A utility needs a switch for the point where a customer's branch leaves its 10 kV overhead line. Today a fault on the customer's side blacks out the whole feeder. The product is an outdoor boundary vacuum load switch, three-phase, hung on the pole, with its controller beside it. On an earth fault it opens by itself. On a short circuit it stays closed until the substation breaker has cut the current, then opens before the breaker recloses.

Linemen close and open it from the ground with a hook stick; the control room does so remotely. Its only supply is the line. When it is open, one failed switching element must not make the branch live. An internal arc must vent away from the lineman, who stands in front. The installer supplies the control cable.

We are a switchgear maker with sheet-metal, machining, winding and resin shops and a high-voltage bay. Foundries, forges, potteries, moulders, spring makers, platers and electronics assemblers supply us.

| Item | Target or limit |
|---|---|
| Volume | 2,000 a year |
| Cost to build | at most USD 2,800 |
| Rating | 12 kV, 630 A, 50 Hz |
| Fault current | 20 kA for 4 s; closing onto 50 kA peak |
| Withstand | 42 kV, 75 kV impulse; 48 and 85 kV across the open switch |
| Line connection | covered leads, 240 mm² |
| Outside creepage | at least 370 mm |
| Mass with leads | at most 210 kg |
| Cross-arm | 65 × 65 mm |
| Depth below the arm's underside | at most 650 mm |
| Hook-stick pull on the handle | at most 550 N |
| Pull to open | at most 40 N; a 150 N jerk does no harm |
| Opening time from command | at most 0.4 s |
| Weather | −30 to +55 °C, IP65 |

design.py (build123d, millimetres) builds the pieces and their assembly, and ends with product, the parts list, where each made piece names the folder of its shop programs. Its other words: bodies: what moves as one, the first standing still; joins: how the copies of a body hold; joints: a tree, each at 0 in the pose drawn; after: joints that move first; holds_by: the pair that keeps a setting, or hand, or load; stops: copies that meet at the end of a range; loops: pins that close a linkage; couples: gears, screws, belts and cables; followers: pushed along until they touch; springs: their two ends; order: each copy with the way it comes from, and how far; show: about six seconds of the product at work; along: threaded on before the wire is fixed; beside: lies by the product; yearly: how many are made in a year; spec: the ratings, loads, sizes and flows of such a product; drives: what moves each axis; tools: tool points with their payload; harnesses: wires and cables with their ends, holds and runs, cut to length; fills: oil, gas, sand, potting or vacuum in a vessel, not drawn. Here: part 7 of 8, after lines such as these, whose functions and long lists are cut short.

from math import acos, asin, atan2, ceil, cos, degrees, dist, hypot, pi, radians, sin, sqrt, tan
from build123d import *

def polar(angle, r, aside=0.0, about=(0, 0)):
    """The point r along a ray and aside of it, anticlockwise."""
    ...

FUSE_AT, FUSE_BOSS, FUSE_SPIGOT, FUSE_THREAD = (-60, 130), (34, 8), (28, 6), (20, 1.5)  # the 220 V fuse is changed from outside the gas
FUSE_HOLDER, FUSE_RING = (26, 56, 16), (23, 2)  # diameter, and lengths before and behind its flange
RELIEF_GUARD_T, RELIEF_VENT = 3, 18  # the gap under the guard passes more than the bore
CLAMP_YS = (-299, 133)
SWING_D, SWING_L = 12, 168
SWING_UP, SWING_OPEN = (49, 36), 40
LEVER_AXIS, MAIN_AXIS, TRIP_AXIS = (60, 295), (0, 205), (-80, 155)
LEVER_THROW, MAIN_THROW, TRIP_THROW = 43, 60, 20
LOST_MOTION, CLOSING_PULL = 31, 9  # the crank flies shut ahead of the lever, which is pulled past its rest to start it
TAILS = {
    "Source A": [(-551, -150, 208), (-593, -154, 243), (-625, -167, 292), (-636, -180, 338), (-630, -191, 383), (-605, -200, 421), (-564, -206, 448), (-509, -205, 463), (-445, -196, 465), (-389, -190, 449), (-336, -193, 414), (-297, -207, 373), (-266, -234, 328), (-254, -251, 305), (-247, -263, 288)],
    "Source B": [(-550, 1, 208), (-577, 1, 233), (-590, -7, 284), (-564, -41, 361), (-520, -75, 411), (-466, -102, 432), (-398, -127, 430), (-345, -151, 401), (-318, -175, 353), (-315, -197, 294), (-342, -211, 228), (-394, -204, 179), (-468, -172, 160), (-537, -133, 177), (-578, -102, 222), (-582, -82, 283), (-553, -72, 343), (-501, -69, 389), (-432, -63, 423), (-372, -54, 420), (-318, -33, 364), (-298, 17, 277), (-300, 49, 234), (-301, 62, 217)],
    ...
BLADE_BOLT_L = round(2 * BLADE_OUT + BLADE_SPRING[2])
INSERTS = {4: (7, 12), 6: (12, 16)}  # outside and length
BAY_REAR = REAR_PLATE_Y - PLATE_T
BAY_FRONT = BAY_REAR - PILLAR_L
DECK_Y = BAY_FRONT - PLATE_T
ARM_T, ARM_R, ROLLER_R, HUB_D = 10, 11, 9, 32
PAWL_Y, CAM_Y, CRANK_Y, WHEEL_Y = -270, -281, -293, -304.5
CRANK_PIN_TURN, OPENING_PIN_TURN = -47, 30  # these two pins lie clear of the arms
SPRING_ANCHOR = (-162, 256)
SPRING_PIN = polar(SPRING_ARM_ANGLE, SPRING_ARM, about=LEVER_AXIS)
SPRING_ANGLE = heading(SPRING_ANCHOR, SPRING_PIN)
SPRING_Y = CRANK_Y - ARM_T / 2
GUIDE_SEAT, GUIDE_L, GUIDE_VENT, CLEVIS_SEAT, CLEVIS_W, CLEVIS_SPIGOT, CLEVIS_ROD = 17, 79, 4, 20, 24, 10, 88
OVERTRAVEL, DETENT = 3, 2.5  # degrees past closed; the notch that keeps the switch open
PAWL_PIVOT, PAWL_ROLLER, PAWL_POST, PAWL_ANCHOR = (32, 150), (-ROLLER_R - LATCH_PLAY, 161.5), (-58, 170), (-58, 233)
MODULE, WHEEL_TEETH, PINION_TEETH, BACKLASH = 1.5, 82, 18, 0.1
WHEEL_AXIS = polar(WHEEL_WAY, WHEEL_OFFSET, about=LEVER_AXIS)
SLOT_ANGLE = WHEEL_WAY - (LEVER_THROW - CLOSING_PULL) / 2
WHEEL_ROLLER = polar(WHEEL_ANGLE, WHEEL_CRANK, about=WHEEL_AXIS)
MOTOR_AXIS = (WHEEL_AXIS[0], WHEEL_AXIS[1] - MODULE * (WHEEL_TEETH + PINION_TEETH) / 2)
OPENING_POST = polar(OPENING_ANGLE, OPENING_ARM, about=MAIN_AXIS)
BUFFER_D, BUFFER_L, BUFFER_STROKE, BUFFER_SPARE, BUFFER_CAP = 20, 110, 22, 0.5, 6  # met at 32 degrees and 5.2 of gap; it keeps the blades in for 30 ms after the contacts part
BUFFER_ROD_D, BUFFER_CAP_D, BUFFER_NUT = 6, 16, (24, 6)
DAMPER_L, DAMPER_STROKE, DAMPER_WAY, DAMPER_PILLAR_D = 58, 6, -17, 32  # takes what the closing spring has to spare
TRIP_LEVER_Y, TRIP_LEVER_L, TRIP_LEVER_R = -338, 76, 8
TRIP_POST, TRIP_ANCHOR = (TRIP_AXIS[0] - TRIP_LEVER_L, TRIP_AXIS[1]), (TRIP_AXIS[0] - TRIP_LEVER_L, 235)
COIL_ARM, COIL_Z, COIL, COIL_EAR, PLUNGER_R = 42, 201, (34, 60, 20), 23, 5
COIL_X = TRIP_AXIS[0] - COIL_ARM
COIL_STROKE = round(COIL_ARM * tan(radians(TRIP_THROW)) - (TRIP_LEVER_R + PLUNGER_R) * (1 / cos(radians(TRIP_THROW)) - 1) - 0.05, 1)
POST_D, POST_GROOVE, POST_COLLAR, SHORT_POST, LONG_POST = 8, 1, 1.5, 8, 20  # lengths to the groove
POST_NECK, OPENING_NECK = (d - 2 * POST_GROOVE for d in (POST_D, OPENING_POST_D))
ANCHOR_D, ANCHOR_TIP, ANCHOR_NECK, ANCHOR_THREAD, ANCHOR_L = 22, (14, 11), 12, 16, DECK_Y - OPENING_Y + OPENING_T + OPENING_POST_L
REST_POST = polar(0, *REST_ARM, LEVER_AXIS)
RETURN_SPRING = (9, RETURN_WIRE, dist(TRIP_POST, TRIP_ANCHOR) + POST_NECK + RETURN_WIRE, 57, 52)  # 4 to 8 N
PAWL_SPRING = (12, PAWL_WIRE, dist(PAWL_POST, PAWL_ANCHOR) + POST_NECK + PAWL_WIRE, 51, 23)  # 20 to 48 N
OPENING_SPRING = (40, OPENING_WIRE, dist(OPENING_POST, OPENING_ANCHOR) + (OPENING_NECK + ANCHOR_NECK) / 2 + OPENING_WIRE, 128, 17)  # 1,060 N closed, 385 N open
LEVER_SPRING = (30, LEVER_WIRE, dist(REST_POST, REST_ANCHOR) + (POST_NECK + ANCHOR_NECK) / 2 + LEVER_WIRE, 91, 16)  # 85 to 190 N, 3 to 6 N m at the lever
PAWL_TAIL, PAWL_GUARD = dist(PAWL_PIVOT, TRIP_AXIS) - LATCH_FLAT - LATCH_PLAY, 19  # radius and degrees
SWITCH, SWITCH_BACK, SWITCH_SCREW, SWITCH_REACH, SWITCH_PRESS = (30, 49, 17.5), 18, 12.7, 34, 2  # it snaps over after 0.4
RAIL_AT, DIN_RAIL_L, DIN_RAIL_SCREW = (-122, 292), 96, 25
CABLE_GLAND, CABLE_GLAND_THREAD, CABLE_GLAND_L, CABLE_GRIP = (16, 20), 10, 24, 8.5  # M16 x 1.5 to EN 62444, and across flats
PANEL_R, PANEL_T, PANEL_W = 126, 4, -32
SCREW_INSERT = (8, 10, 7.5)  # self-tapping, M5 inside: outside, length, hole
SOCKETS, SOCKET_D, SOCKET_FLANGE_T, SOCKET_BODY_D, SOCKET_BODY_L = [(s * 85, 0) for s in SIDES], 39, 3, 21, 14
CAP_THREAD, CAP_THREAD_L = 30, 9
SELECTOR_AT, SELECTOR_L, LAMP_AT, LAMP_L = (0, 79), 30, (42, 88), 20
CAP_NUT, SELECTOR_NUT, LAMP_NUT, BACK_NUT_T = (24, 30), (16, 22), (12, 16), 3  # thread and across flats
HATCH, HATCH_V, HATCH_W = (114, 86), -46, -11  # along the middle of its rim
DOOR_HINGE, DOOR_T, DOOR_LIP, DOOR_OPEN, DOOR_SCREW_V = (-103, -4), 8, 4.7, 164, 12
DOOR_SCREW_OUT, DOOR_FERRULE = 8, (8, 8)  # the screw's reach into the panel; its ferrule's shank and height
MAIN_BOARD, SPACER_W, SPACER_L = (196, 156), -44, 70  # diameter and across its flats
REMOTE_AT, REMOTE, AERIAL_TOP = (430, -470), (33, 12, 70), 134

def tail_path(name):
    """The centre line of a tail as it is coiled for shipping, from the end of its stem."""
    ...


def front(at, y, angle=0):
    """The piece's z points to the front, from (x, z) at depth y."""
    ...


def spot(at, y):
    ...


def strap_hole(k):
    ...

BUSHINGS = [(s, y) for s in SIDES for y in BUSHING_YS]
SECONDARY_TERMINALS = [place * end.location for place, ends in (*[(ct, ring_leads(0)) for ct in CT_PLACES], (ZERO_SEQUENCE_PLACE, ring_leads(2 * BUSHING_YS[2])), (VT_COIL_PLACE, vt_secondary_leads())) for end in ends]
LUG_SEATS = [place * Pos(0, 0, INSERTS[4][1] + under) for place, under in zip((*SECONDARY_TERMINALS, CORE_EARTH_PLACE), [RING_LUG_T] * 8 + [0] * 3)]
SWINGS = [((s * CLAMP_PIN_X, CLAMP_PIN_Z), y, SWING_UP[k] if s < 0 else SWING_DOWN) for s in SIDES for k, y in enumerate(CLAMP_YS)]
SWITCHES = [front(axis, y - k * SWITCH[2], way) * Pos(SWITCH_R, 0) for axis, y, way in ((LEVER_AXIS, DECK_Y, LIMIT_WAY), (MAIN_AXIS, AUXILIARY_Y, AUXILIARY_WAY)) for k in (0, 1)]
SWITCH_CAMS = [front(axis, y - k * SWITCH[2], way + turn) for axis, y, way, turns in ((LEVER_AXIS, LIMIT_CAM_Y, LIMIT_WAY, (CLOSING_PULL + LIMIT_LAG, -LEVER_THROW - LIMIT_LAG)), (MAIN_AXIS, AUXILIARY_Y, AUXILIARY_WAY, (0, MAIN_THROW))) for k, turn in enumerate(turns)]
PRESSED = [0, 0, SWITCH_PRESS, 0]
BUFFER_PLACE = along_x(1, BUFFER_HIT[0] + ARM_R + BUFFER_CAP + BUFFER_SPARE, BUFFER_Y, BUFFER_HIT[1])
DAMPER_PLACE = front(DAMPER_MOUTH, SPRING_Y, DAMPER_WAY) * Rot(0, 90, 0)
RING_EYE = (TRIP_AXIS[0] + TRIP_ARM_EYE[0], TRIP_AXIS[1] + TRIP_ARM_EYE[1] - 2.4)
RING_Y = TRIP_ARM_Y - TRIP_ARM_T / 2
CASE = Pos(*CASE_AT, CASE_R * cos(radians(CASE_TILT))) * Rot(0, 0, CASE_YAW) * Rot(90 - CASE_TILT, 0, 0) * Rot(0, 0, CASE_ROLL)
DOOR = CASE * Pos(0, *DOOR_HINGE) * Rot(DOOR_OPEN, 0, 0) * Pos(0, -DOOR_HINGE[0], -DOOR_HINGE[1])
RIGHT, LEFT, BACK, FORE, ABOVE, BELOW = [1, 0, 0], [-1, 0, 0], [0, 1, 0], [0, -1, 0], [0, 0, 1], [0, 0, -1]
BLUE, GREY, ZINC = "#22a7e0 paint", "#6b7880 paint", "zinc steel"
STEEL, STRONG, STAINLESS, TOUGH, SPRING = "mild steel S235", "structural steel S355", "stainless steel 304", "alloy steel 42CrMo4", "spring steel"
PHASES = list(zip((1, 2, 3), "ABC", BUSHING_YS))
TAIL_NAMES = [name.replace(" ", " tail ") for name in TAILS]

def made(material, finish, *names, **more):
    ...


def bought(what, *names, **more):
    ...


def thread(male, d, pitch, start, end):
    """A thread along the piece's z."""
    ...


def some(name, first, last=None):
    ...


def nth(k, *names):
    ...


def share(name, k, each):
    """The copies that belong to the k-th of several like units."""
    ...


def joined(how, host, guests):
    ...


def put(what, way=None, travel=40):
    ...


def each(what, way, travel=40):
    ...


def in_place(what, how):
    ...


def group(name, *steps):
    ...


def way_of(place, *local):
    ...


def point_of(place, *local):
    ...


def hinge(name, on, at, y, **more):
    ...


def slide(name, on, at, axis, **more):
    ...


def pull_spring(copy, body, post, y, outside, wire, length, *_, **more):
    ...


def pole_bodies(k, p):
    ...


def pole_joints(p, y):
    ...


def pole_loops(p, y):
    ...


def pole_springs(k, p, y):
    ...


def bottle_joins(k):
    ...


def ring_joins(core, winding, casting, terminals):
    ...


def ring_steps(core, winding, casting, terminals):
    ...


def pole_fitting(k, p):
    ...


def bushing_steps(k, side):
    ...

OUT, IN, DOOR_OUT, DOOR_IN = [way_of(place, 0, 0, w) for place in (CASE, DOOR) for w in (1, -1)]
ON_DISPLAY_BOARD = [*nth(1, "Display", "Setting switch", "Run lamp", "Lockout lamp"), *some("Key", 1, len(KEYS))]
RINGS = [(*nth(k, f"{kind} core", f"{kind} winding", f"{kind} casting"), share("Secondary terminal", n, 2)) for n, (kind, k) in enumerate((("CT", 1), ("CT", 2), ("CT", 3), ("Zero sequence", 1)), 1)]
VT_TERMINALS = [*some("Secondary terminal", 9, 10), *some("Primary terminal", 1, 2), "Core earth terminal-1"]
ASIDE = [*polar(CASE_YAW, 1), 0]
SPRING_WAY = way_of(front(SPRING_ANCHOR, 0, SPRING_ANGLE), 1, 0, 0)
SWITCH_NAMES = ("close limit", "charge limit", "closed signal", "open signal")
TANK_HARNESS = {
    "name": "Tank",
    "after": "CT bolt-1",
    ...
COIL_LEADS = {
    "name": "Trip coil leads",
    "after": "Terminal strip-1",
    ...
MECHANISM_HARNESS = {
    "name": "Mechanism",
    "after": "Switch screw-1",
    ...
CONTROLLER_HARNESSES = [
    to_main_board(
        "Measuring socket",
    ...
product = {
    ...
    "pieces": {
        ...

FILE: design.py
        **made("insulation winding", "#c9a36a plastic", "VT barrier"),
        **made("SMC", "#8996a0 plastic", "Controller case"),  # lets the remote's radio through
        **made("aluminium A380", GREY, "Controller panel", "Controller door"),
        **made("aluminium 5052-H32", "#d4d6dc paint", "Data plate", "Key plate"),
        **made("PET", "white plastic", "Door card"),
        **made("FR4", "green plastic", "Display board", "Main board"),
        **{tail: {"bought": f"15 kV rubber-covered flexible copper lead 240 mm2, {tail_path(name).length / 1000:.1f} m", "material": "rubber EPDM", "finish": "black rubber", "grams": round(2.5 * tail_path(name).length, -1)} for name, tail in zip(TAILS, TAIL_NAMES)},
        **bought("closed end ferrule 240 mm2, tinned", "Ferrule", material="copper", finish="tin", grams=55),
        **bought("flexible copper braid 240 mm2 with pressed and silvered palms", "Braid", material="copper", finish="copper", grams=280),
        **bought("DIN444 eye bolt M12, galvanised", "Swing bolt", material="steel", finish=ZINC, grams=185, threads=[{"male": True, "d": 12, "pitch": 1.75, "from": [SWING_L, 0, 0], "to": [60, 0, 0]}]),
        **bought("ISO13918 weld stud M10x35", "Lid stud", material=STAINLESS, finish="stainless steel", grams=20, threads=[thread(True, 10, 1.5, 35, 3)]),
        **bought("ISO13918 weld stud M8x16", "Cover stud", material=STAINLESS, finish="stainless steel", grams=6, threads=[thread(True, 8, 1.25, 16, 3)]),
        **bought("ISO13918 weld stud M8x25", "Floor stud", material=STAINLESS, finish="stainless steel", grams=9, threads=[thread(True, 8, 1.25, 25, 3)]),
        **bought("ISO13918 weld stud M8x35", "Bearing stud", material=STAINLESS, finish="stainless steel", grams=13, threads=[thread(True, 8, 1.25, 35, 3)]),
        **bought("ISO13918 weld stud M6x14", "Earth stud", "Basket stud", material=STAINLESS, finish="stainless steel", grams=3, threads=[thread(True, 6, 1, 14, 1)]),
        **bought("weld-on cable tie mount 30 x 8 x 10", "Tie mount", material=STAINLESS, finish="stainless steel", grams=2),
        **bought("self-adhesive cable tie mount 20 x 20", "Tie pad", material="PA6", finish="white plastic", grams=0.7),
        **bought("rubber grommet, hole 16, wall 4, bore 11", "Wall grommet", material="rubber EPDM", finish="black rubber", grams=2),
        **bought("rubber grommet, hole 16, wall 6, bore 11", "Plate grommet", material="rubber EPDM", finish="black rubber", grams=2),
        **bought("rubber grommet, hole 26, wall 4, bore 21", "Elbow grommet", material="rubber EPDM", finish="black rubber", grams=3),
        **bought("cable gland M16x1.5 for 5 to 10 mm", "Cable gland", material="PA6", finish="#9a9c98 plastic", grams=7, threads=[thread(True, CABLE_GLAND[0], 1.5, 0, -CABLE_GLAND_THREAD)]),
        **bought("back nut M16x1.5, 20 across flats", "Cable gland nut", material="brass", finish="chrome", grams=3.7, threads=[thread(False, CABLE_GLAND[0], 1.5, 0, -BACK_NUT_T)]),
        **bought("graphite bursting disc, bore 60, 0.5 bar", "Bursting disc", material="graphite", finish="#3a3a3c plastic", grams=24),
        **bought("self-closing gas filling valve M8, with seal", "Filling valve", material="brass", finish="brass", grams=16, threads=[thread(True, 8, 1.25, 0, -8)]),
        **bought("molecular sieve 13X in a fleece bag, 100 g", "Desiccant bag", material="fabric", finish="white plastic", grams=100),
        **bought("voltage transformer fuse 12 kV 0.5 A 50 kA, 25 x 140", "VT fuse", material="porcelain", finish="#e9e7e6 paint", grams=150),
        **bought("spring fuse clip for 25 mm caps, silvered", "Fuse clip", material="phosphor bronze", finish="silver", grams=9),
        **bought("gas-tight panel fuse holder M20x1.5, IP67 screw cap, potted solder tags, with link 10 x 38, 2 A gG, 500 V", "Secondary fuse", material="PA6", finish="black plastic", grams=55, threads=[thread(True, *FUSE_THREAD, 0, -FUSE_HOLDER[2])]),
        **bought("tinned steel core banding strap 19 x 0.5, with seal", "Core band", material="steel", finish="tin", grams=50, flexible=True),
        **bought(f"spacer sleeve 6.4 x 12 x {RELIEF_VENT}", "Guard spacer", material=STAINLESS, finish="stainless steel", grams=11.5),
        **bought("CT open-circuit protector, 5 A, shorts the winding above 150 V peak, self-resetting, with M4 lugs", "CT protector", material="PA6", finish="black plastic", grams=9),
        **bought(f"DIN rail 35 x 7.5, slotted, {DIN_RAIL_L} long", "DIN rail", material="steel", finish=ZINC, grams=28),
        **bought("rail terminal block, 14 ways of 2.5 mm2, 800 V 24 A, with end clamps; 2-3, 9-10 and 12-13-14 bridged", "Terminal strip", material="PA6", finish="#9a9c98 plastic", grams=130),
        **bought("roller plunger limit switch, 1 NO + 1 NC, with leads, 250 V 15 A, pretravel 0.4, overtravel 3.5", "Position switch", material="bakelite", finish="black plastic", grams=50),
        **bought("roller plunger limit switch, 1 NO + 1 NC, with leads, 250 V 15 A, pretravel 0.4, overtravel 3.5", "Switch plunger", material="steel", finish="steel", grams=10),
        **bought("DIN16903 closed hexagon insert M4", "Secondary terminal", "Core earth terminal", material="brass", finish="brass", grams=3, threads=[thread(False, 4, 0.7, INSERTS[4][1], 3)]),
        **bought("DIN16903 closed hexagon insert M6", "Primary terminal", material="brass", finish="brass", grams=14, threads=[thread(False, 6, 1, INSERTS[6][1], 3)]),
        **bought("ISO4017 M12x20", "Earth bolt", finish="stainless steel"),
        **bought("ISO4017 M12x20 with thread lock", "Hanger bolt", finish="stainless steel"),
        **bought("ISO4017 M12x40", "Riser bolt", finish="stainless steel"),  # 40 N m into copper
        **bought("ISO4017 M12x16", "Lid plug", finish="stainless steel"),
        **bought("ISO4017 M6x12", "Strap bolt", "Relief bolt", finish="stainless steel"),
        **bought("ISO4017 M6x35", "Guard bolt", finish="stainless steel"),
        **bought("ISO4017 M10x20 with thread lock", "Rail bolt", "Anchor bolt", finish="stainless steel"),
        **bought("ISO4017 M10x25 with thread lock", "Lever bolt", finish="stainless steel"),
        **bought("ISO4017 M8x16 with thread lock", "Trip arm bolt", "Bushing bolt", finish="stainless steel"),
        **bought("ISO4017 M8x20", "Braid bolt", finish="stainless steel"),
        **bought("ISO4017 M8x20 with thread lock", "CT bolt", finish="stainless steel"),
        **bought("ISO4017 M8x30 with thread lock", "Pole bolt"),
        **bought(f"ISO7379 shoulder screw 10x{BLADE_BOLT_L}, M8", "Blade bolt", material=STAINLESS, finish="stainless steel", grams=45, threads=[thread(True, 8, 1.25, -BLADE_BOLT_L, -BLADE_BOLT_L - 13)]),
        **bought("ISO4762 M8x12", "Filling plug", finish="stainless steel"),
        **bought("ISO4762 M8x20 with thread lock", "Mounting screw"),
        **bought("ISO4762 M6x20", "Gland screw", finish="stainless steel"),
        **bought("ISO4762 M6x40", "Buffer screw"),
        **bought("ISO4762 M6x30", "Riser clamp screw"),
        **bought("ISO4762 M6x65 with thread lock", "Motor screw"),
        **bought("ISO4762 M4x8 with thread lock", "Coil screw"),
        **bought("ISO4762 M4x40 with thread lock", "Switch screw"),
        **bought("ISO7045 M4x8 with thread lock", "Deck screw", "Terminal screw"),
        **bought("ISO7045 M4x8", "Spacer screw", "Panel earth screw"),
        **bought("ISO7045 M5x20", "Clip screw"),
        **bought("polyamide pan head screw M6x14", "Barrier screw", material="PA6", finish="white plastic", grams=1, threads=[thread(True, 6, 1, 0, -14)]),
        **bought("ISO4026 M5x6 with thread lock", "Cam set screw"),
        **bought("ISO7045 M5x10 with thread lock", "Pointer screw", finish="stainless steel"),
        **bought("ISO7045 M5x16", "Panel screw", finish="stainless steel"),
        **bought("ISO7045 M3x8", "Socket screw", finish="stainless steel"),
        **bought("ISO7045 M3x6", "Board screw"),
        **bought("ISO4026 M6x8 with thread lock", "Crank set screw"),
        **bought("ISO4026 M6x6 with thread lock", "Pinion set screw"),
        **bought("ISO4032 M12", "Swing nut", finish=ZINC),
        **bought("ISO4032 M10", "Lid nut", "Hook nut", finish="stainless steel"),
        **bought("ISO4032 M8", "Cover nut", finish="stainless steel"),
        **bought("ISO4032 M10", "Wipe nut", "Wipe lock nut"),
        **bought("ISO7040 M10", "Pillar nut", "Axle nut"),
        **bought("ISO7040 M8", "Blade nut", "VT nut", "Stop nut", "Bearing nut"),
        **bought("ISO7040 M6", "Stud nut"),
        **bought("ISO7040 M5", "Clip nut"),
        **bought("ISO7089 M12", "Washer M12", "Swing washer", finish="stainless steel"),
        **bought("ISO7089 M10", "Pillar washer", "Rail washer", "Lever washer", "Pawl washer", "Axle washer", finish="stainless steel"),
        **bought("NF E25-511 toothed contact washer M10", "Lid washer", material=STAINLESS, finish="stainless steel", grams=3),  # these bite through the paint, and earth lid and cover
        **bought("NF E25-511 toothed contact washer M8", "Cover washer", material=STAINLESS, finish="stainless steel", grams=1.6),
        **bought("ISO7089 M8", "Trip arm washer", "CT washer", "Stop washer", finish="stainless steel"),
        **bought("ISO7089 M6", "Stud washer", "Gland washer", "Guard washer", finish="stainless steel"),
        **bought("ISO7089 M5", "Clip washer", finish="stainless steel"),
        **bought("DIN6798 serrated lock washer M4", "Earth lock washer", material=SPRING, finish=ZINC, grams=0.15),
        **bought("ISO7093 wide washer M8", "Pole washer", "VT washer", "Blade washer", material="steel", finish=ZINC, grams=6),
        **bought("DIN7349 heavy washer M8", "Mounting washer", "Bearing washer", material="steel", finish=ZINC, grams=9),
        **bought("ISO7093 wide washer M12, 300 HV", "Spring seat washer", material="steel", finish=ZINC, grams=22),

        **bought("DIN6796 conical washer M12", "Riser washer", material=SPRING, finish=ZINC, grams=12),
        **bought("DIN6796 conical washer M10", "Palm washer", material=SPRING, finish=ZINC, grams=6.5),
        **bought("DIN2093 disc spring C 56, 56 x 28.5 x 1.5", "Wall disc spring", material=SPRING, finish="blackened steel", grams=21.5),
        **bought("DIN6796 conical washer M8", "Braid washer", material=SPRING, finish=ZINC, grams=3),
        **bought("DIN6796 conical washer M6", "Strap washer", "Buffer washer", "Riser clamp washer", material=SPRING, finish=ZINC, grams=1.4),
        **bought("DIN6799 8", "Pin clip"),
        **bought("DIN6799 9", "Trip shaft clip"),
        **bought("ISO8748 coiled spring pin 8x35", "Crank pin", material=SPRING, finish="blackened steel", grams=11),
        **bought("ISO8748 coiled spring pin 6x30", "Hub pin", material=SPRING, finish="blackened steel", grams=5),
        **bought("ISO8748 coiled spring pin 6x18", "Trip stop pin", "Buffer pin", material=SPRING, finish="blackened steel", grams=3),
        **bought("ISO8748 coiled spring pin 4x24", "Trip lever pin", material=SPRING, finish="blackened steel", grams=2),
        **bought("ISO8750 coiled spring pin 3x36", "Door pin", material=STAINLESS, finish="stainless steel", grams=1.3),
        **bought("ORING 35x2", "Gland O-ring"),
        **bought("ORING 26x4", "Stem O-ring"),
        **bought("ORING 28x2", "Socket O-ring"),
        **bought("ORING 26x2", "Capped socket O-ring"),
        **bought("ORING 23x2", "Panel socket O-ring", "Fuse O-ring"),
        **bought("ORING 18x2", "Selector O-ring"),
        **bought("ORING 13x1", "Lamp O-ring"),
        **bought("copper sealing ring 8 x 16 x 1.5", "Plug seal", material="copper", finish="copper", grams=2),
        **bought("copper sealing ring 12 x 18 x 1.5", "Lid plug seal", material="copper", finish="copper", grams=2),
        **bought("double-lip shaft seal 20 x 30 x 7", "Lever seal", material="rubber EPDM", finish="black rubber", grams=6),
        **bought("double-lip shaft seal 16 x 26 x 7", "Gland seal", material="rubber EPDM", finish="black rubber", grams=5),
        **bought("flanged sintered bronze bush 20 x 26 x 12", "Bush", material="sintered bronze", finish="bronze", grams=24),
        **bought("wrapped PTFE-lined bush 20 x 23 x 15", "Crank bush", material="steel", finish="tin", grams=11),
        **bought("spherical plain bearing GE 20 UK, PTFE-lined, 20 x 35 x 16", "Rear bearing ring", material="steel", finish="steel", grams=31),
        **bought("spherical plain bearing GE 20 UK, PTFE-lined, 20 x 35 x 16", "Rear bearing ball", material="steel", finish="steel", grams=35),
        **bought("shielded ball bearing 6806, 30 x 42 x 7", "Bearing outer ring", material="steel", finish="steel", grams=16),  # with its balls and shields
        **bought("shielded ball bearing 6806, 30 x 42 x 7", "Bearing inner ring", material="steel", finish="steel", grams=9),
        **bought("DC gear motor 24 V 40 W, 150:1, 12 rpm, 20 N m, frame 90, two-way overrunning clutch", "Gear motor case", material="aluminium", finish="dark grey paint", grams=2500),
        **bought("DC gear motor 24 V 40 W, 150:1, 12 rpm, 20 N m, frame 90, two-way overrunning clutch", "Gear motor shaft", material="steel", finish="steel", grams=45),
        **bought("push solenoid actuator 48 V DC 150 W pulse, 15 mm, 30 N", "Trip coil", material="steel", finish=ZINC, grams=240),
        **bought("push solenoid actuator 48 V DC 150 W pulse, 15 mm, 30 N", "Trip plunger", material="steel", finish="steel", grams=54),
        **bought("two-stage oil dashpot M20x1.5, stroke 22, 45 J, brakes in 6 mm and then meters 0.08 m/s, spring return", "Buffer body", material="steel", finish="blackened steel", grams=230, threads=[thread(True, BUFFER_D, 1.5, 0, BUFFER_L)]),
        **bought("two-stage oil dashpot M20x1.5, stroke 22, 45 J, brakes in 6 mm and then meters 0.08 m/s, spring return", "Buffer rod", material="steel", finish="steel", grams=19),
        **bought("oil shock absorber M20x1.5, stroke 6, 30 J a stroke, 90 J as an emergency stop, spring return", "Damper body", material="steel", finish="blackened steel", grams=125, threads=[thread(True, BUFFER_D, 1.5, 0, DAMPER_L)]),
        **bought("oil shock absorber M20x1.5, stroke 6, 30 J a stroke, 90 J as an emergency stop, spring return", "Damper rod", material="steel", finish="steel", grams=15),
        **bought("lock nut M20x1.5, 24 across flats", "Buffer nut", material="steel", finish="blackened steel", grams=9, threads=[thread(False, BUFFER_D, 1.5, 0, BUFFER_NUT[1])]),
        **bought("gas-tight round socket with square flange, 19 pins, 500 V 10 A, with potted leads and cap", "Tank socket", material="brass", finish="dark grey paint", grams=120),
        **bought("flanged round socket, 10 pins, keyway N, 500 V 10 A, IP67, with metal cap", "Panel socket", material="aluminium", finish="chrome", grams=45),
        **bought("flanged round socket, 8 pins, keyway W, 500 V 10 A, IP67, with metal cap", "Supply socket", material="aluminium", finish="chrome", grams=45),
        **bought("round data socket, 4 pins, 30 V 1 A, IP67, with winged cap", "Capped socket", material="aluminium", finish="chrome", grams=40, threads=[thread(True, CAP_NUT[0], 1, 0, -10), thread(True, CAP_THREAD, 1, SOCKET_FLANGE_T, SOCKET_FLANGE_T + CAP_THREAD_L)]),
        **bought("round data socket, 4 pins, 30 V 1 A, IP67, with winged cap", "Socket cap", material="PA6", finish="black plastic", grams=9, threads=[thread(False, CAP_THREAD, 1, 0, CAP_THREAD_L + 1)]),
        **bought("rotary selector switch, 3 positions with detent, 250 V 2 A, IP65", "Selector switch", material="PA6", finish="#4f5d62 plastic", grams=25, threads=[thread(True, SELECTOR_NUT[0], 1, 0, -10)]),
        **bought("rotary selector switch, 3 positions with detent, 250 V 2 A, IP65", "Selector knob", material="PA6", finish="black plastic", grams=8),
        **bought("LED signal lamp M12x1, 24 V 0.5 W, IP67, with leads", "Alarm lamp", material="brass", finish="chrome", grams=15, threads=[thread(True, LAMP_NUT[0], 1, 0, -12)]),
        **bought("back nut M24x1, 30 across flats", "Socket nut", material="brass", finish="chrome", grams=8, threads=[thread(False, CAP_NUT[0], 1, 0, -BACK_NUT_T)]),
        **bought("back nut M16x1, 22 across flats", "Selector nut", material="brass", finish="chrome", grams=5.5, threads=[thread(False, SELECTOR_NUT[0], 1, 0, -BACK_NUT_T)]),
        **bought("back nut M12x1, 16 across flats", "Lamp nut", material="brass", finish="chrome", grams=2.7, threads=[thread(False, LAMP_NUT[0], 1, 0, -BACK_NUT_T)]),
        **bought("self-tapping threaded insert M5, 8 x 1 outside, 10 long", "Screw insert", material="steel", finish="brass", grams=2, threads=[thread(True, SCREW_INSERT[0], -1, 0, -SCREW_INSERT[1]), thread(False, 5, 0.8, 0, -SCREW_INSERT[1])]),
        **bought("LCD module 128 x 64, I2C, 3.3 V 0.1 W", "Display", material="glass", finish="#46585a plastic", grams=22),
        **bought("DIP switch on a raised socket, 4 ways", "Setting switch", material="PA6", finish="#155a8c plastic", grams=2),
        **bought("tact switch 6 x 6 with round cap", "Key", material="PA6", finish="#c8922c plastic", grams=1),
        **bought("LED 5 mm green on a spacer, 2.1 V 5 mA", "Run lamp", material="acrylic", finish="#4f9a3c plastic", grams=0.4),
        **bought("LED 5 mm red on a spacer, 1.9 V 5 mA", "Lockout lamp", material="acrylic", finish="#b8322a plastic", grams=0.4),
        **bought("hexagon spacer M4x70, male and female", "Board spacer", material="brass", finish="brass", grams=24, threads=[thread(True, 4, 0.7, 0, 6), thread(False, 4, 0.7, -SPACER_L, 9 - SPACER_L)]),
        **bought("captive panel screw M5 with knurled press-in ferrule", "Thumb screw", material=STAINLESS, finish="stainless steel", grams=12, threads=[thread(True, 5, 0.8, 2, -DOOR_SCREW_OUT)]),
        **bought("captive panel screw M5 with knurled press-in ferrule", "Screw ferrule", material="brass", finish="chrome", grams=6),
        **bought("radio remote control, 4 keys", "Remote control", material="ABS", finish="#e6e7f2 plastic", grams=45),
    },
    "bodies": {
        "frame": ["Tank shell-1"],
        "lever": [*nth(1, "Lever shaft", "Drive arm", "Crank pin", "Rest arm", "Operating lever", "Lever hub", "Lever washer", "Lever bolt"), "Hub pin-4", "Short spring post-3", *some("Switch cam", 1, 2), *some("Cam set screw", 1, 2)],
        "crank": nth(1, "Operating crank", "Crank bush", "Shaft spacer"),
        "damper": ["Damper rod-1"],
        "spring guide": ["Spring guide-1"],
        "spring clevis": ["Spring clevis-1", "Clevis pin-1", "Pin clip-19"],
        "main shaft": [*nth(1, "Output shaft", "Main shaft", "Coupling", "Latch cam", "Roller", "Roller pin", "Opening lever", "Opening post", "Pointer", "Pointer screw"), *some("Switch cam", 3, 4), *some("Cam set screw", 3, 4), *some("Hub pin", 1, 3), *some("Shaft crank", 1, 3), *some("Crank set screw", 1, 3), *some("Link pin", 1, 3), *some("Pin clip", 16, 18), *some("Journal sleeve", 1, 2), *some("Bearing inner ring", 1, 2)],  # the roller turns on its pin
        "pawl": ["Pawl-1", "Roller-2", "Roller pin-2", "Short spring post-1"],  # the roller turns on its pin
        "trip": [*nth(1, "Trip shaft", "Trip shaft clip", "Trip lever", "Trip lever pin", "Trip arm", "Trip arm washer", "Trip arm bolt"), "Short spring post-2"],
        "ring": ["Trip ring-1"],
        "trip coil": ["Trip plunger-1"],
        "buffer": ["Buffer rod-1"],
        "motor wheel": ["Motor wheel-1", "Roller bush-1", "Roller pin-3"],  # the bush turns on its pin
        "motor": nth(1, "Gear motor shaft", "Pinion", "Pinion set screw"),
        **{name: [f"Switch plunger-{k}"] for k, name in enumerate(SWITCH_NAMES, 1)},
        **{name: members for k, p, y in PHASES for name, members in pole_bodies(k, p).items()},
        **{f"swing bolt {k}": nth(k, "Swing bolt", "Swing nut", "Swing washer") for k in (1, 2, 3, 4)},  # the nut is run down on the cross-arm's strap; until then the washer is loose
        **{f"strap {k}": nth(k, "Clamp strap") for k in (1, 2)},
        **{f"hooked pin {k}": [f"Hooked pin-{k}", f"Hook nut-{k}", f"Hook nut-{k + 4}"] for k in (1, 2, 3, 4)},
        "remote": ["Remote control-1"],
        "door": nth(1, "Controller door", "Door gasket", "Door card", "Screw ferrule"),
        "door screw": ["Thumb screw-1"],
        "selector": ["Selector knob-1"],
    },
    "joins": [
        *joined("weld", "Tank shell-1", ["Tank floor-1", "Rear wall-1", "Rim end-1", "Earth boss-1", *some("Rim side", 1, 2), *some("Weld boss", 1, 38), *some("Rail lug", 1, 4), *some("Strut lug", 1, 4), *some("Cover stud", 1, 12), *some("Tie mount", 1, 5), *some("Tie mount", 11, 17), *some("Basket stud", 1, 2), "Earth stud-2"]),  # TIG; studs by drawn arc
        *joined("weld", "Rear wall-1", ["Tank floor-1", "Rim end-2", *some("Bearing stud", 1, 2), "Fuse boss-1", "Socket elbow-1", "Relief seat-1", *some("Tie mount", 6, 10), "Earth stud-1"]),
        *joined("weld", "Tank floor-1", [*some("Foot", 1, 2), *some("Floor bar", 1, 2), *some("Floor stud", 1, 4), "Tie mount-18"]),
        *joined("weld", "Rim end-1", [*some("Rim side", 1, 2), *some("Front hanger boss", 1, 2), *some("Lid stud", 2, 3)]),
        *joined("weld", "Rim end-2", [*some("Rim side", 1, 2), *some("Rear hanger boss", 1, 2), *some("Lid stud", 10, 11)]),
        *joined("weld", "Rim side-1", [f"Lid stud-{k}" for k in (1, 5, 7, 9)]),
        *joined("weld", "Rim side-2", [f"Lid stud-{k}" for k in (4, 6, 8, 12)]),
        *joined("weld", "Lid-1", ["Lid boss-1", *some("Lid rib", 1, 2)]),
        *[join for k in (1, 2) for join in joined("weld", f"Carrying rail-{k}", share("Rail strut", k, 2))],
        *[join for k in (1, 2) for join in joined("weld", f"Hanger angle-{k}", ["Front hanger leg-1", "Rear hanger leg-1", "Hanger tie-1", *some("Clamp bracket", 1, 2)])],
        *joined("weld", "Mechanism cover-1", ["Lever boss-1", "Valve boss-1", *some("Gland seat", 1, 2), *some("Cover rib", 1, 2)]),  # gas-tight; the seats at both rims
        ["Lever hub-1", "Operating lever-1", "weld"],
        *joined("press", "Lever boss-1", ["Lever seal-1", "Bush-5"]),
        *[[*nth(k, "Gland seal", "Shaft gland"), "press"] for k in (1, 2)],
        *[join for k, stem in enumerate([*some("Source stem", 1, 3), *some("Load stem", 1, 3)], 1) for join in joined("glue", f"Bushing resin-{k}", [stem, f"Bushing-{k}"])],
        *[[f"{tail}-1", stem, "crimp"] for tail, stem in zip(TAIL_NAMES, [*some("Source stem", 1, 3), *some("Load stem", 1, 3)])],
        *[[f"Ferrule-{k}", f"{tail}-1", "crimp"] for k, tail in enumerate(TAIL_NAMES, 1)],
        *[[*nth(k, "Boot", "Bushing"), "glue"] for k in range(1, 7)],
        *[join for k, p, y in PHASES for join in bottle_joins(k)],
        *[[*nth(k, "Push rod", "Moving stem"), "glue"] for k, p, y in PHASES],  # screwed in with thread lock
        *[[*nth(k, "Riser", "Source stem"), "clamp"] for k, p, y in PHASES],
        *[join for ring in RINGS for join in ring_joins(*ring)],
        *joined("glue", "VT barrier-1", ["VT secondary winding-1", "VT primary winding-1"]),  # wound on one another and impregnated
        *[["VT casting-1", insert, "overmould"] for insert in (*some("VT core", 1, 2), *nth(1, "Core band", "VT primary winding", "VT barrier", "VT secondary winding"), *VT_TERMINALS)],  # cast in resin under vacuum
        *joined("solder", "VT secondary winding-1", VT_TERMINALS[:2]),
        *joined("solder", "VT primary winding-1", VT_TERMINALS[2:4]),
        ["Core earth terminal-1", "Core band-1", "solder"],  # the band is drawn tight on the bare back of both halves
        *joined("press", "Rear plate-1", ["Bush-1", "Bush-2", "Pawl pivot-1", "Long spring post-1"]),
        *joined("press", "Front plate-1", ["Bush-3", "Bush-4", "Long spring post-2", *some("Trip stop pin", 1, 2)]),
        ["Rear bearing ring-1", "Bearing flange-1", "press"],
        ["Crank bush-1", "Operating crank-1", "press"],
        ["Damper body-1", "Damper pillar-1", "glue"],  # screwed in with thread lock
        *joined("glue", "Pole frame-2", some("Bearing outer ring", 1, 2)),  # it sets with the shaft in place
        *[[*nth(k, "Journal sleeve", "Bearing inner ring"), "glue"] for k in (1, 2)],
        *[join for k, p, y in PHASES for join in joined("press", f"Insulating rod-{2 * k}", share("Rod pin", k, 2))],
        *[join for k, p, y in PHASES for join in joined("press", f"Bell crank-{k}", share("Link stub", k, 2))],
        *[[pin, host, "press"] for pin, hosts in (("Crank pin-1", ("Drive arm-1", "Lever shaft-1")), ("Hub pin-4", ("Rest arm-1", "Lever shaft-1")), ("Hub pin-1", ("Coupling-1", "Output shaft-1")), ("Hub pin-2", ("Latch cam-1", "Output shaft-1")), ("Hub pin-3", ("Opening lever-1", "Output shaft-1")), ("Trip lever pin-1", ("Trip lever-1", "Trip shaft-1"))) for host in hosts],
        *joined("press", "Pawl-1", ["Roller pin-2", "Short spring post-1"]),
        ["Roller pin-1", "Latch cam-1", "press"],
        ["Roller pin-3", "Motor wheel-1", "press"],
        ["Short spring post-2", "Trip lever-1", "press"],
        ["Short spring post-3", "Rest arm-1", "press"],
        ["Opening post-1", "Opening lever-1", "press"],
        ["Terminal strip-1", "DIN rail-1", "snap"],
        *[join for n in (1, 2) for join in joined("clamp", f"VT fuse-{n}", share("Fuse clip", n, 2))],
        ["Desiccant bag-1", "Desiccant basket-1", "rests"],
        ["Door pin-1", "Controller panel-1", "press"],
        ["Screw ferrule-1", "Controller door-1", "press"],
        ["Tie pad-1", "Gear motor case-1", "glue"],
        *joined("glue", "Controller panel-1", ["Key plate-1", *some("Data plate", 1, 2)]),
        *joined("glue", "Controller door-1", ["Door gasket-1", "Door card-1"]),
        *joined("solder", "Display board-1", ON_DISPLAY_BOARD),
    ],
    "joints": [
        hinge("motor wheel", "frame", WHEEL_AXIS, WHEEL_Y - ARM_T),
        hinge("motor", "frame", MOTOR_AXIS, DECK_Y),
        hinge("crank", "frame", LEVER_AXIS, SPRING_Y, range=[0, LEVER_THROW]),
        hinge("lever", "crank", LEVER_AXIS, SPRING_Y, range=[-LOST_MOTION, 0], after={"crank": LEVER_THROW}),  # its lost motion against the crank
        slide("damper", "frame", point_of(DAMPER_PLACE, 0, 0, 8), way_of(DAMPER_PLACE, 0, 0, 1), range=[BUFFER_SPARE - DAMPER_STROKE, BUFFER_SPARE]),
        hinge("spring guide", "frame", SPRING_ANCHOR, SPRING_Y),
        slide("spring clevis", "spring guide", spot(polar(SPRING_ANGLE, 70, about=SPRING_ANCHOR), SPRING_Y), SPRING_WAY),
        slide("trip coil", "frame", [COIL_X, DECK_Y - COIL[2] / 2, COIL_Z], BELOW, range=[0, COIL_STROKE]),
        hinge("trip", "frame", TRIP_AXIS, BAY_FRONT, range=[0, TRIP_THROW]),
        {**hinge("ring", "trip", RING_EYE, RING_Y, slack=True), "type": "ball"},  # it hangs in the arm's eye
        {**hinge("main shaft", "frame", MAIN_AXIS, BAY_REAR, range=[-OVERTRAVEL, MAIN_THROW], after={"crank": LEVER_THROW, "trip coil": COIL_STROKE}, holds_by=["Roller-2", "Latch cam-1"]), "axis": BACK},  # no hand turns it: its springs open it, and the crank's nose drives it shut
        hinge("pawl", "frame", PAWL_PIVOT, PAWL_Y - ARM_T / 2, range=[0, PAWL_GUARD]),
        slide("buffer", "frame", point_of(BUFFER_PLACE, 0, 0, 8), RIGHT, range=[0, BUFFER_STROKE]),
        *[slide(name, "frame", point_of(place, SWITCH_BACK - SWITCH[0], 0, SWITCH[2] / 2), way_of(place, 1, 0, 0), range=[-press, SWITCH_PRESS - press]) for name, place, press in zip(SWITCH_NAMES, SWITCHES, PRESSED)],
        *[joint for k, p, y in PHASES for joint in pole_joints(p, y)],
        *[hinge(f"hooked pin {k}", "frame", at, y, slack=True) for k, (at, y, _) in enumerate(SWINGS, 1)],  # they also slide between hook and nuts
        *[hinge(f"swing bolt {k}", "frame", at, y, slack=True, after={f"swing bolt {k - 2}": SWING_OPEN} if k > 2 else {}) for k, (at, y, _) in enumerate(SWINGS, 1)],
        *[hinge(f"strap {k + 1}", f"swing bolt {k + 1}", strap_hole(k), CLAMP_YS[k], slack=True, after={f"swing bolt {k + 1}": SWING_OPEN}) for k in (0, 1)],  # they also slide and turn on their bolts
        slide("remote", "frame", [*REMOTE_AT, 0], ASIDE, range=[0, 150], loose=True),
        {"name": "door", "type": "hinge", "on": "frame", "moves": "door", "at": point_of(CASE, 0, *DOOR_HINGE), "axis": way_of(CASE, -1, 0, 0), "range": [0, DOOR_OPEN], "holds_by": "hand", "after": {"door screw.slide": DOOR_SCREW_OUT}},  # 0 is open, on its stop; its screw holds it shut, and a hand in between
        {**slide("door screw", "door", point_of(DOOR, 0, DOOR_SCREW_V, HATCH_W + DOOR_T), DOOR_OUT, range=[0, DOOR_SCREW_OUT]), "type": "turn-slide"},
        {"name": "selector", "type": "hinge", "on": "frame", "moves": "selector", "at": point_of(CASE, *SELECTOR_AT, PANEL_W), "axis": OUT, "range": [-45, 45], "holds_by": ["Selector switch-1", "Selector knob-1"]},
    ],
    "stops": [
        *[{"joint": "crank", "at": at, "between": ["Operating crank-1", f"Pillar-{k}"]} for k, at in enumerate((0, LEVER_THROW), 1)],
        *[{"joint": "lever", "at": at, "between": ["Drive arm-1", "Operating crank-1"]} for at in (-LOST_MOTION, 0)],
        *[{"joint": "main shaft", "at": at, "between": ["Latch cam-1", "Cam stop pin-1"]} for at in (-OVERTRAVEL, MAIN_THROW)],
        {"joint": "pawl", "at": 0, "between": ["Pawl-1", "Cam stop pin-1"]},
        {"joint": "trip", "at": 0, "between": ["Trip lever-1", "Trip stop pin-1"]},
        {"joint": "trip", "at": TRIP_THROW, "between": ["Trip lever-1", "Trip stop pin-2"]},
        {"joint": "door", "at": 0, "between": ["Controller door-1", "Controller case-1"]},
        {"joint": "door", "at": DOOR_OPEN, "between": ["Controller door-1", "Controller panel-1"]},
    ],
    "loops": [
        {"between": ["spring clevis", "crank"], "at": spot(SPRING_PIN, SPRING_Y), "axis": FORE},
        {"between": ["lever", "motor wheel"], "type": "slot", "along": spot(polar(SLOT_ANGLE, 1), 0), "at": spot(WHEEL_ROLLER, SPRING_Y), "axis": FORE},
        *[loop for k, p, y in PHASES for loop in pole_loops(p, y)],
    ],
    "couples": [{"follows": "motor", "drive": "motor wheel", "ratio": -WHEEL_TEETH / PINION_TEETH, "between": ["Pinion-1", "Motor wheel-1"]}],
    "followers": [
        {"joint": "trip", "between": ["Trip lever-1", "Trip plunger-1"], "toward": -1},
        {"joint": "damper", "between": ["Damper rod-1", "Operating crank-1"], "toward": -1},
        {"joint": "pawl", "between": ["Roller-2", "Latch cam-1"], "toward": -1},
        {"joint": "buffer", "between": ["Buffer rod-1", "Opening lever-1"], "toward": -1},
        *[{"joint": name, "between": nth(k, "Switch plunger", "Switch cam"), "toward": -1} for k, name in enumerate(SWITCH_NAMES, 1)],
        *[{"joint": f"contact {p}", "between": nth(k, "Wipe nut", "Trunnion"), "toward": -1} for k, p, y in PHASES],
    ],
    "springs": [
        {"copy": "Closing spring-1", "from": ["spring guide", spot(polar(SPRING_ANGLE, GUIDE_SEAT, about=SPRING_ANCHOR), SPRING_Y)], "to": ["spring clevis", spot(polar(SPRING_ANGLE, -CLEVIS_SEAT, about=SPRING_PIN), SPRING_Y)]},
        pull_spring("Opening spring-1", "main shaft", OPENING_POST, DECK_Y - ANCHOR_L, *OPENING_SPRING, neck=OPENING_NECK),
        pull_spring("Pawl spring-1", "pawl", PAWL_POST, PAWL_Y - ARM_T - SHORT_POST, *PAWL_SPRING),
        pull_spring("Lever spring-1", "lever", REST_POST, DECK_Y - ANCHOR_L, *LEVER_SPRING, way=0),
        pull_spring("Return spring-1", "trip", TRIP_POST, TRIP_LEVER_Y - ARM_T - SHORT_POST, *RETURN_SPRING),
        *[spring for phase in PHASES for spring in pole_springs(*phase)],
    ],
    "harnesses": [TANK_HARNESS, COIL_LEADS, MECHANISM_HARNESS, *CONTROLLER_HARNESSES],
    # Supplies: the line, 10 kV 630 A, by the six tails; the VT across source A and C, 220 V 1.4 A, by its fuse in the rear wall and the tank socket to the controller;
    # from the controller 24 V 3 A for the motor, and 48 V 3 A from its trip capacitor.
    # Tank socket: 1 to 3 phase currents, 4 their star point, 5 and 6 zero sequence (6 earthed), 7 and 8 supply (8 earthed), 9 and 10 trip coil, 11 close, 12 charge,
    # 13 motor return, 14 signal common, 15 closed, 16 open, 19 earth. The control cable between the sockets is plugged on at the pole.
    "drives": [
        {"joint": "crank", "by": ["Gear motor case-1", "Gear motor shaft-1"], "rated": 200, "peak": 280, "speed": 6, "brake": False},  # 18:82, then 1:2.5 to the drive arm, whose lug takes the crank along; the clutch lets a hand run ahead
        {"joint": "trip coil", "by": ["Trip coil-1", "Trip plunger-1"], "rated": 30, "peak": 60, "speed": 500, "brake": False},
    ],
    "fills": [{"in": "Tank floor-1", "of": "SF6 gas", "litres": 70}, *[{"in": f"Ceramic envelope-{2 * k}", "of": "vacuum", "litres": 0.2} for k, p, y in PHASES]],  # tank and mechanism cover share the gas
    "beside": ["Controller case-1", "Remote control-1"],
    "order": [
        put("Tank floor-1"),
        put(some("Foot", 1, 2), BELOW),
        put([*some("Floor bar", 1, 2), *some("Floor stud", 1, 4), "Tie mount-18"], ABOVE),
        group(
            "shell",
            put("Tank shell-1"),
            put([*some("Weld boss", 1, 12), *some("Weld boss", 25, 30), "Earth boss-1", *some("Rail lug", 1, 2), *some("Strut lug", 1, 2), *some("Tie mount", 11, 16), *some("Basket stud", 1, 2)], LEFT),
            put([*some("Weld boss", 13, 24), *some("Weld boss", 31, 34), *some("Rail lug", 3, 4), *some("Strut lug", 3, 4), *some("Tie mount", 1, 4)], RIGHT),
            put([*some("Weld boss", 35, 38), *some("Cover stud", 1, 12)], FORE),
            put(["Tie mount-5", "Tie mount-17", "Earth stud-2"], BACK),
        ),
        put("@shell", ABOVE),
        group("rear", put("Rear wall-1"), put([*some("Bearing stud", 1, 2), "Earth stud-1", *some("Tie mount", 6, 10)], FORE), put(["Socket elbow-1", "Relief seat-1", "Fuse boss-1"], BACK)),
        put("@rear", BACK),
        put(some("Rim end", 1, 2), ABOVE),
        put(some("Rim side", 1, 2), ABOVE),
        put(some("Lid stud", 1, 12), ABOVE),
        put(some("Front hanger boss", 1, 2), FORE),
        put(some("Rear hanger boss", 1, 2), BACK),
        group("rear bearing", put("Bearing flange-1"), put(nth(1, "Rear bearing ring", "Rear bearing ball"), FORE)),
        *each(["@rear bearing", some("Bearing washer", 1, 2), some("Bearing nut", 1, 2)], FORE),  # the nuts are started here, and drawn up from above once the main shaft is in
        *each(["Fuse O-ring-1", "Secondary fuse-1"], BACK),
        put(["Wall grommet-1", "Elbow grommet-1"], FORE, 20),
        group("socket", put("Tank socket-1"), put("Socket O-ring-1", ABOVE)),
        *each(["@socket", some("Socket screw", 7, 10)], BELOW),
        *each([*nth(1, "Relief gasket", "Bursting disc", "Relief ring"), some("Relief bolt", 1, 3), some("Guard spacer", 1, 3), "Relief guard-1", some("Guard washer", 1, 3), some("Guard bolt", 1, 3)], BACK),
        group(
            "voltage transformer",
            put("VT secondary winding-1"),  # the three coils are wound on one mandrel, which is then drawn
            *[in_place(name, "wound") for name in nth(1, "VT barrier", "VT primary winding")],
            put("VT core-1", FORE, 130),
            put("VT core-2", BACK, 130),
            in_place("Core band-1", "tied"),
            put(VT_TERMINALS[:2] + VT_TERMINALS[4:], FORE),
            put(VT_TERMINALS[2:4], LEFT),
            in_place("VT casting-1", "poured"),
        ),
        put("@voltage transformer", ABOVE, 420),
        *each([some("VT washer", 1, 4), some("VT nut", 1, 4)], ABOVE, 420),
        group("zero sequence", *ring_steps(*RINGS[3]), put("CT protector-4", way_of(LUG_SEATS[6], 0, 0, 1))),
        {"put": ["@zero sequence"], "path": [[40, -4, 0], [0, 0, 380]]},
        *[{"put": some(name, 7, 10), "path": [[40, 0, 0], [0, 0, 380]]} for name in ("CT washer", "CT bolt")],
        *[group(f"CT {p}", *ring_steps(*RINGS[k - 1]), put(f"CT protector-{k}", way_of(LUG_SEATS[0], 0, 0, 1))) for k, p, y in PHASES],
        *[{"put": [f"@CT {p}"], "path": [[-40, -y / 15, 0], [0, 0, 380]]} for k, p, y in PHASES],
        *[{"put": some(name, 1, 6), "path": [[-40, 0, 0], [0, 0, 380]]} for name in ("CT washer", "CT bolt")],
        *[{"put": [f"Terminal screw-{k}"], "path": [way_of(place, 0, 0, 10), [-40, 0, 0] if k < 7 else [40, 0, 0], [0, 20 if k < 7 else -20, 0], [0, 0, 380]]} for k, place in enumerate(SECONDARY_TERMINALS[:8], 1)],
        {"put": some("Terminal screw", 9, 11), "path": [[0, -15, 0], [0, 0, 380]]},
        *[step for k, way in ((1, FORE), (2, BACK)) for step in each(nth(k, "Stud washer", "Stud nut"), way, 30)],
        *pole_fitting(1, "A"),
        *pole_fitting(3, "C"),
        *each([some("Strap washer", 3, 4), some("Strap bolt", 3, 4)], LEFT, 30),
        *pole_fitting(2, "B"),
        put("Main shaft-1", FORE, 520),
        *[step for k, (side, y) in enumerate(BUSHINGS, 1) for step in bushing_steps(k, side)],  # each tongue squares itself between its closed blades before the clamp is drawn up
        {"put": some("Riser clamp washer", 1, 3), "path": [[0, 0, 30], [-5, 0, 0], [0, 0, 220]]},
        put(some("Riser clamp screw", 1, 3), ABOVE, 280),
        group("pawl", put("Pawl-1"), *each(["Roller-2", "Roller pin-2", "Short spring post-1"], FORE)),
        group("cam", put("Latch cam-1"), *each(["Roller-1", "Roller pin-1"], FORE)),
        group("wheel", put("Motor wheel-1"), *each(["Roller bush-1", "Roller pin-3", "Wheel axle-1"], BACK, 60)),
        group("bushed crank", put("Operating crank-1"), put("Crank bush-1", FORE)),
        group("damper", put("Damper pillar-1"), put(nth(1, "Damper body", "Damper rod"), way_of(DAMPER_PLACE, 0, 0, 1), 60)),  # set to a gauge on the bench
        group(
            "crank",
            put("Lever shaft-1"),
            *each(["@bushed crank", "Drive arm-1"], BACK, 60),
            put("Shaft spacer-1", FORE, 260),
            put("Crank pin-1", way_of(front(LEVER_AXIS, 0, CRANK_PIN_TURN), 0, 1, 0), 50),
            put("Spring clevis-1", [-v for v in SPRING_WAY]),
            put("Clevis pin-1", BACK),
            put("Pin clip-19", ABOVE, 20),
            *each(["Closing spring-1", "Spring guide-1"], [-v for v in SPRING_WAY], 120),  # a clamp holds the spring short until the guide is on its pillar
        ),
        group("gear motor", put(["Gear motor case-1", "Gear motor shaft-1"]), put("Pinion-1", BACK), put(["Pinion set screw-1", "Tie pad-1"], ABOVE)),
        group("buffer", put("Buffer block-1"), put(["Buffer body-1", "Buffer rod-1"], RIGHT, 90), put("Buffer nut-1", LEFT, 60)),  # set to a gauge and locked on the bench
        group(
            "deck",
            put("Front plate-1"),
            put(["Bush-3", "Bush-4"], BACK),
            put(["Long spring post-2", "Plate grommet-1", *some("Spring anchor", 1, 2), *some("Buffer pin", 1, 2), *some("Trip stop pin", 1, 2)], FORE),
            put(some("Anchor bolt", 1, 2), BACK),
            put("@wheel", BACK),
            *each(["Axle washer-1", "Axle nut-1"], FORE),
            *each(["@buffer", some("Buffer washer", 1, 2), some("Buffer screw", 1, 2)], FORE),
            put("@gear motor", FORE, 60),
            put(some("Motor screw", 1, 4), FORE, 80),
        ),
        group(
            "mechanism",
            put("Rear plate-1"),
            put(["Bush-1", "Bush-2", "Cam stop pin-1", "Long spring post-1", "Cable gland-1", "Pawl washer-1", "Trip shaft-1", *some("Pillar", 1, 5)], FORE),
            put("@damper", FORE),
            *each([some("Pillar washer", 1, 6), some("Pillar nut", 1, 6), *nth(1, "Stop washer", "Stop nut", "Cable gland nut")], BACK),
            put("Trip shaft clip-1", LEFT, 20),
            *each(["@pawl", "Pawl pivot-1", "Pawl spring-1", "@cam"], FORE, 280),
            put("Output shaft-1", BACK, 280),
            put("Hub pin-2", BELOW),
            put("Coupling-1", BACK),
            put("Hub pin-1", ABOVE),
            *each(["@crank", "@deck"], FORE, 300),
            *each([some("Pillar washer", 7, 12), some("Pillar nut", 7, 12)], FORE),
            put(["Opening lever-1", "Trip lever-1"], FORE, 220),
            put("Hub pin-3", way_of(front(MAIN_AXIS, 0, OPENING_PIN_TURN), 0, -1, 0), 35),
            put("Trip lever pin-1", BELOW),
            *[step for k, cam in enumerate(SWITCH_CAMS, 1) for step in (put(f"Switch cam-{k}", FORE, 220), put(f"Cam set screw-{k}", way_of(cam, -1, 0, 0), 10))],
            put(["Short spring post-2", "Opening post-1"], FORE),
            put(["Trip coil-1", "Trip plunger-1"], FORE),
            put(some("Coil screw", 1, 2), FORE),
            put(["Opening spring-1", "Return spring-1"], FORE),
            *each([["Switch bracket-1", "Wire guard-1", "DIN rail-1"], some("Deck screw", 1, 6), "Terminal strip-1"], FORE, 70),
            *[put(nth(k, "Position switch", "Switch plunger"), FORE, 60) for k in (1, 2, 3, 4)],
            put(some("Switch screw", 1, 4), FORE, 60),
            group("rest arm", put("Rest arm-1"), put("Short spring post-3", BACK)),
            put("@rest arm", FORE, 220),
            put("Hub pin-4", ABOVE),
            put("Lever spring-1", BELOW, 20),
        ),
        put("@mechanism", FORE, 90),
        *each([some("Mounting washer", 1, 4), some("Mounting screw", 1, 4)], FORE, 100),
        group("cover", put("Mechanism cover-1"), put([*some("Gland seat", 1, 2), *some("Cover rib", 1, 2)], BACK, 260), put(["Lever boss-1", "Valve boss-1"], FORE), put(["Bush-5", "Filling valve-1"], BACK, 260)),
        *each([some("Cover stop", 1, 12), "Cover gasket-1", "@cover"], FORE, 320),
        *each([some("Cover washer", 1, 12), some("Cover nut", 1, 12)], FORE),
        put("Lever seal-1", FORE),  # over a fitting sleeve that hides the square
        *[step for k in (1, 2) for step in (group(f"gland {k}", put(f"Shaft gland-{k}"), put(nth(k, "Gland seal", "Gland O-ring"), BACK)), put(f"@gland {k}", FORE, 60))],
        *each([some("Gland washer", 1, 6), some("Gland screw", 1, 6), "Plug seal-1", "Filling plug-1"], FORE),
        *each(["Desiccant basket-1", some("Stud washer", 3, 4), some("Stud nut", 3, 4)], LEFT, 25),
        {"put": ["Desiccant bag-1"], "path": [[0, 0, 48], [-25, 0, 0], [0, 0, 100]]},
        group("lid", put("Lid-1"), put("Lid boss-1", ABOVE), put(some("Lid rib", 1, 2), BELOW)),
        *each([some("Lid stop", 1, 12), "Lid gasket-1", "@lid", ["Lid bar-1", "Lid bracket-1", *some("Lid pad", 1, 2)], some("Lid washer", 1, 12), some("Lid nut", 1, 12), "Lid plug seal-1", "Lid plug-1"], ABOVE, 50),
        group("trip arm", put("Trip arm-1"), put("Trip ring-1", BELOW)),
        group("lever", put("Operating lever-1"), put("Lever hub-1", BACK)),
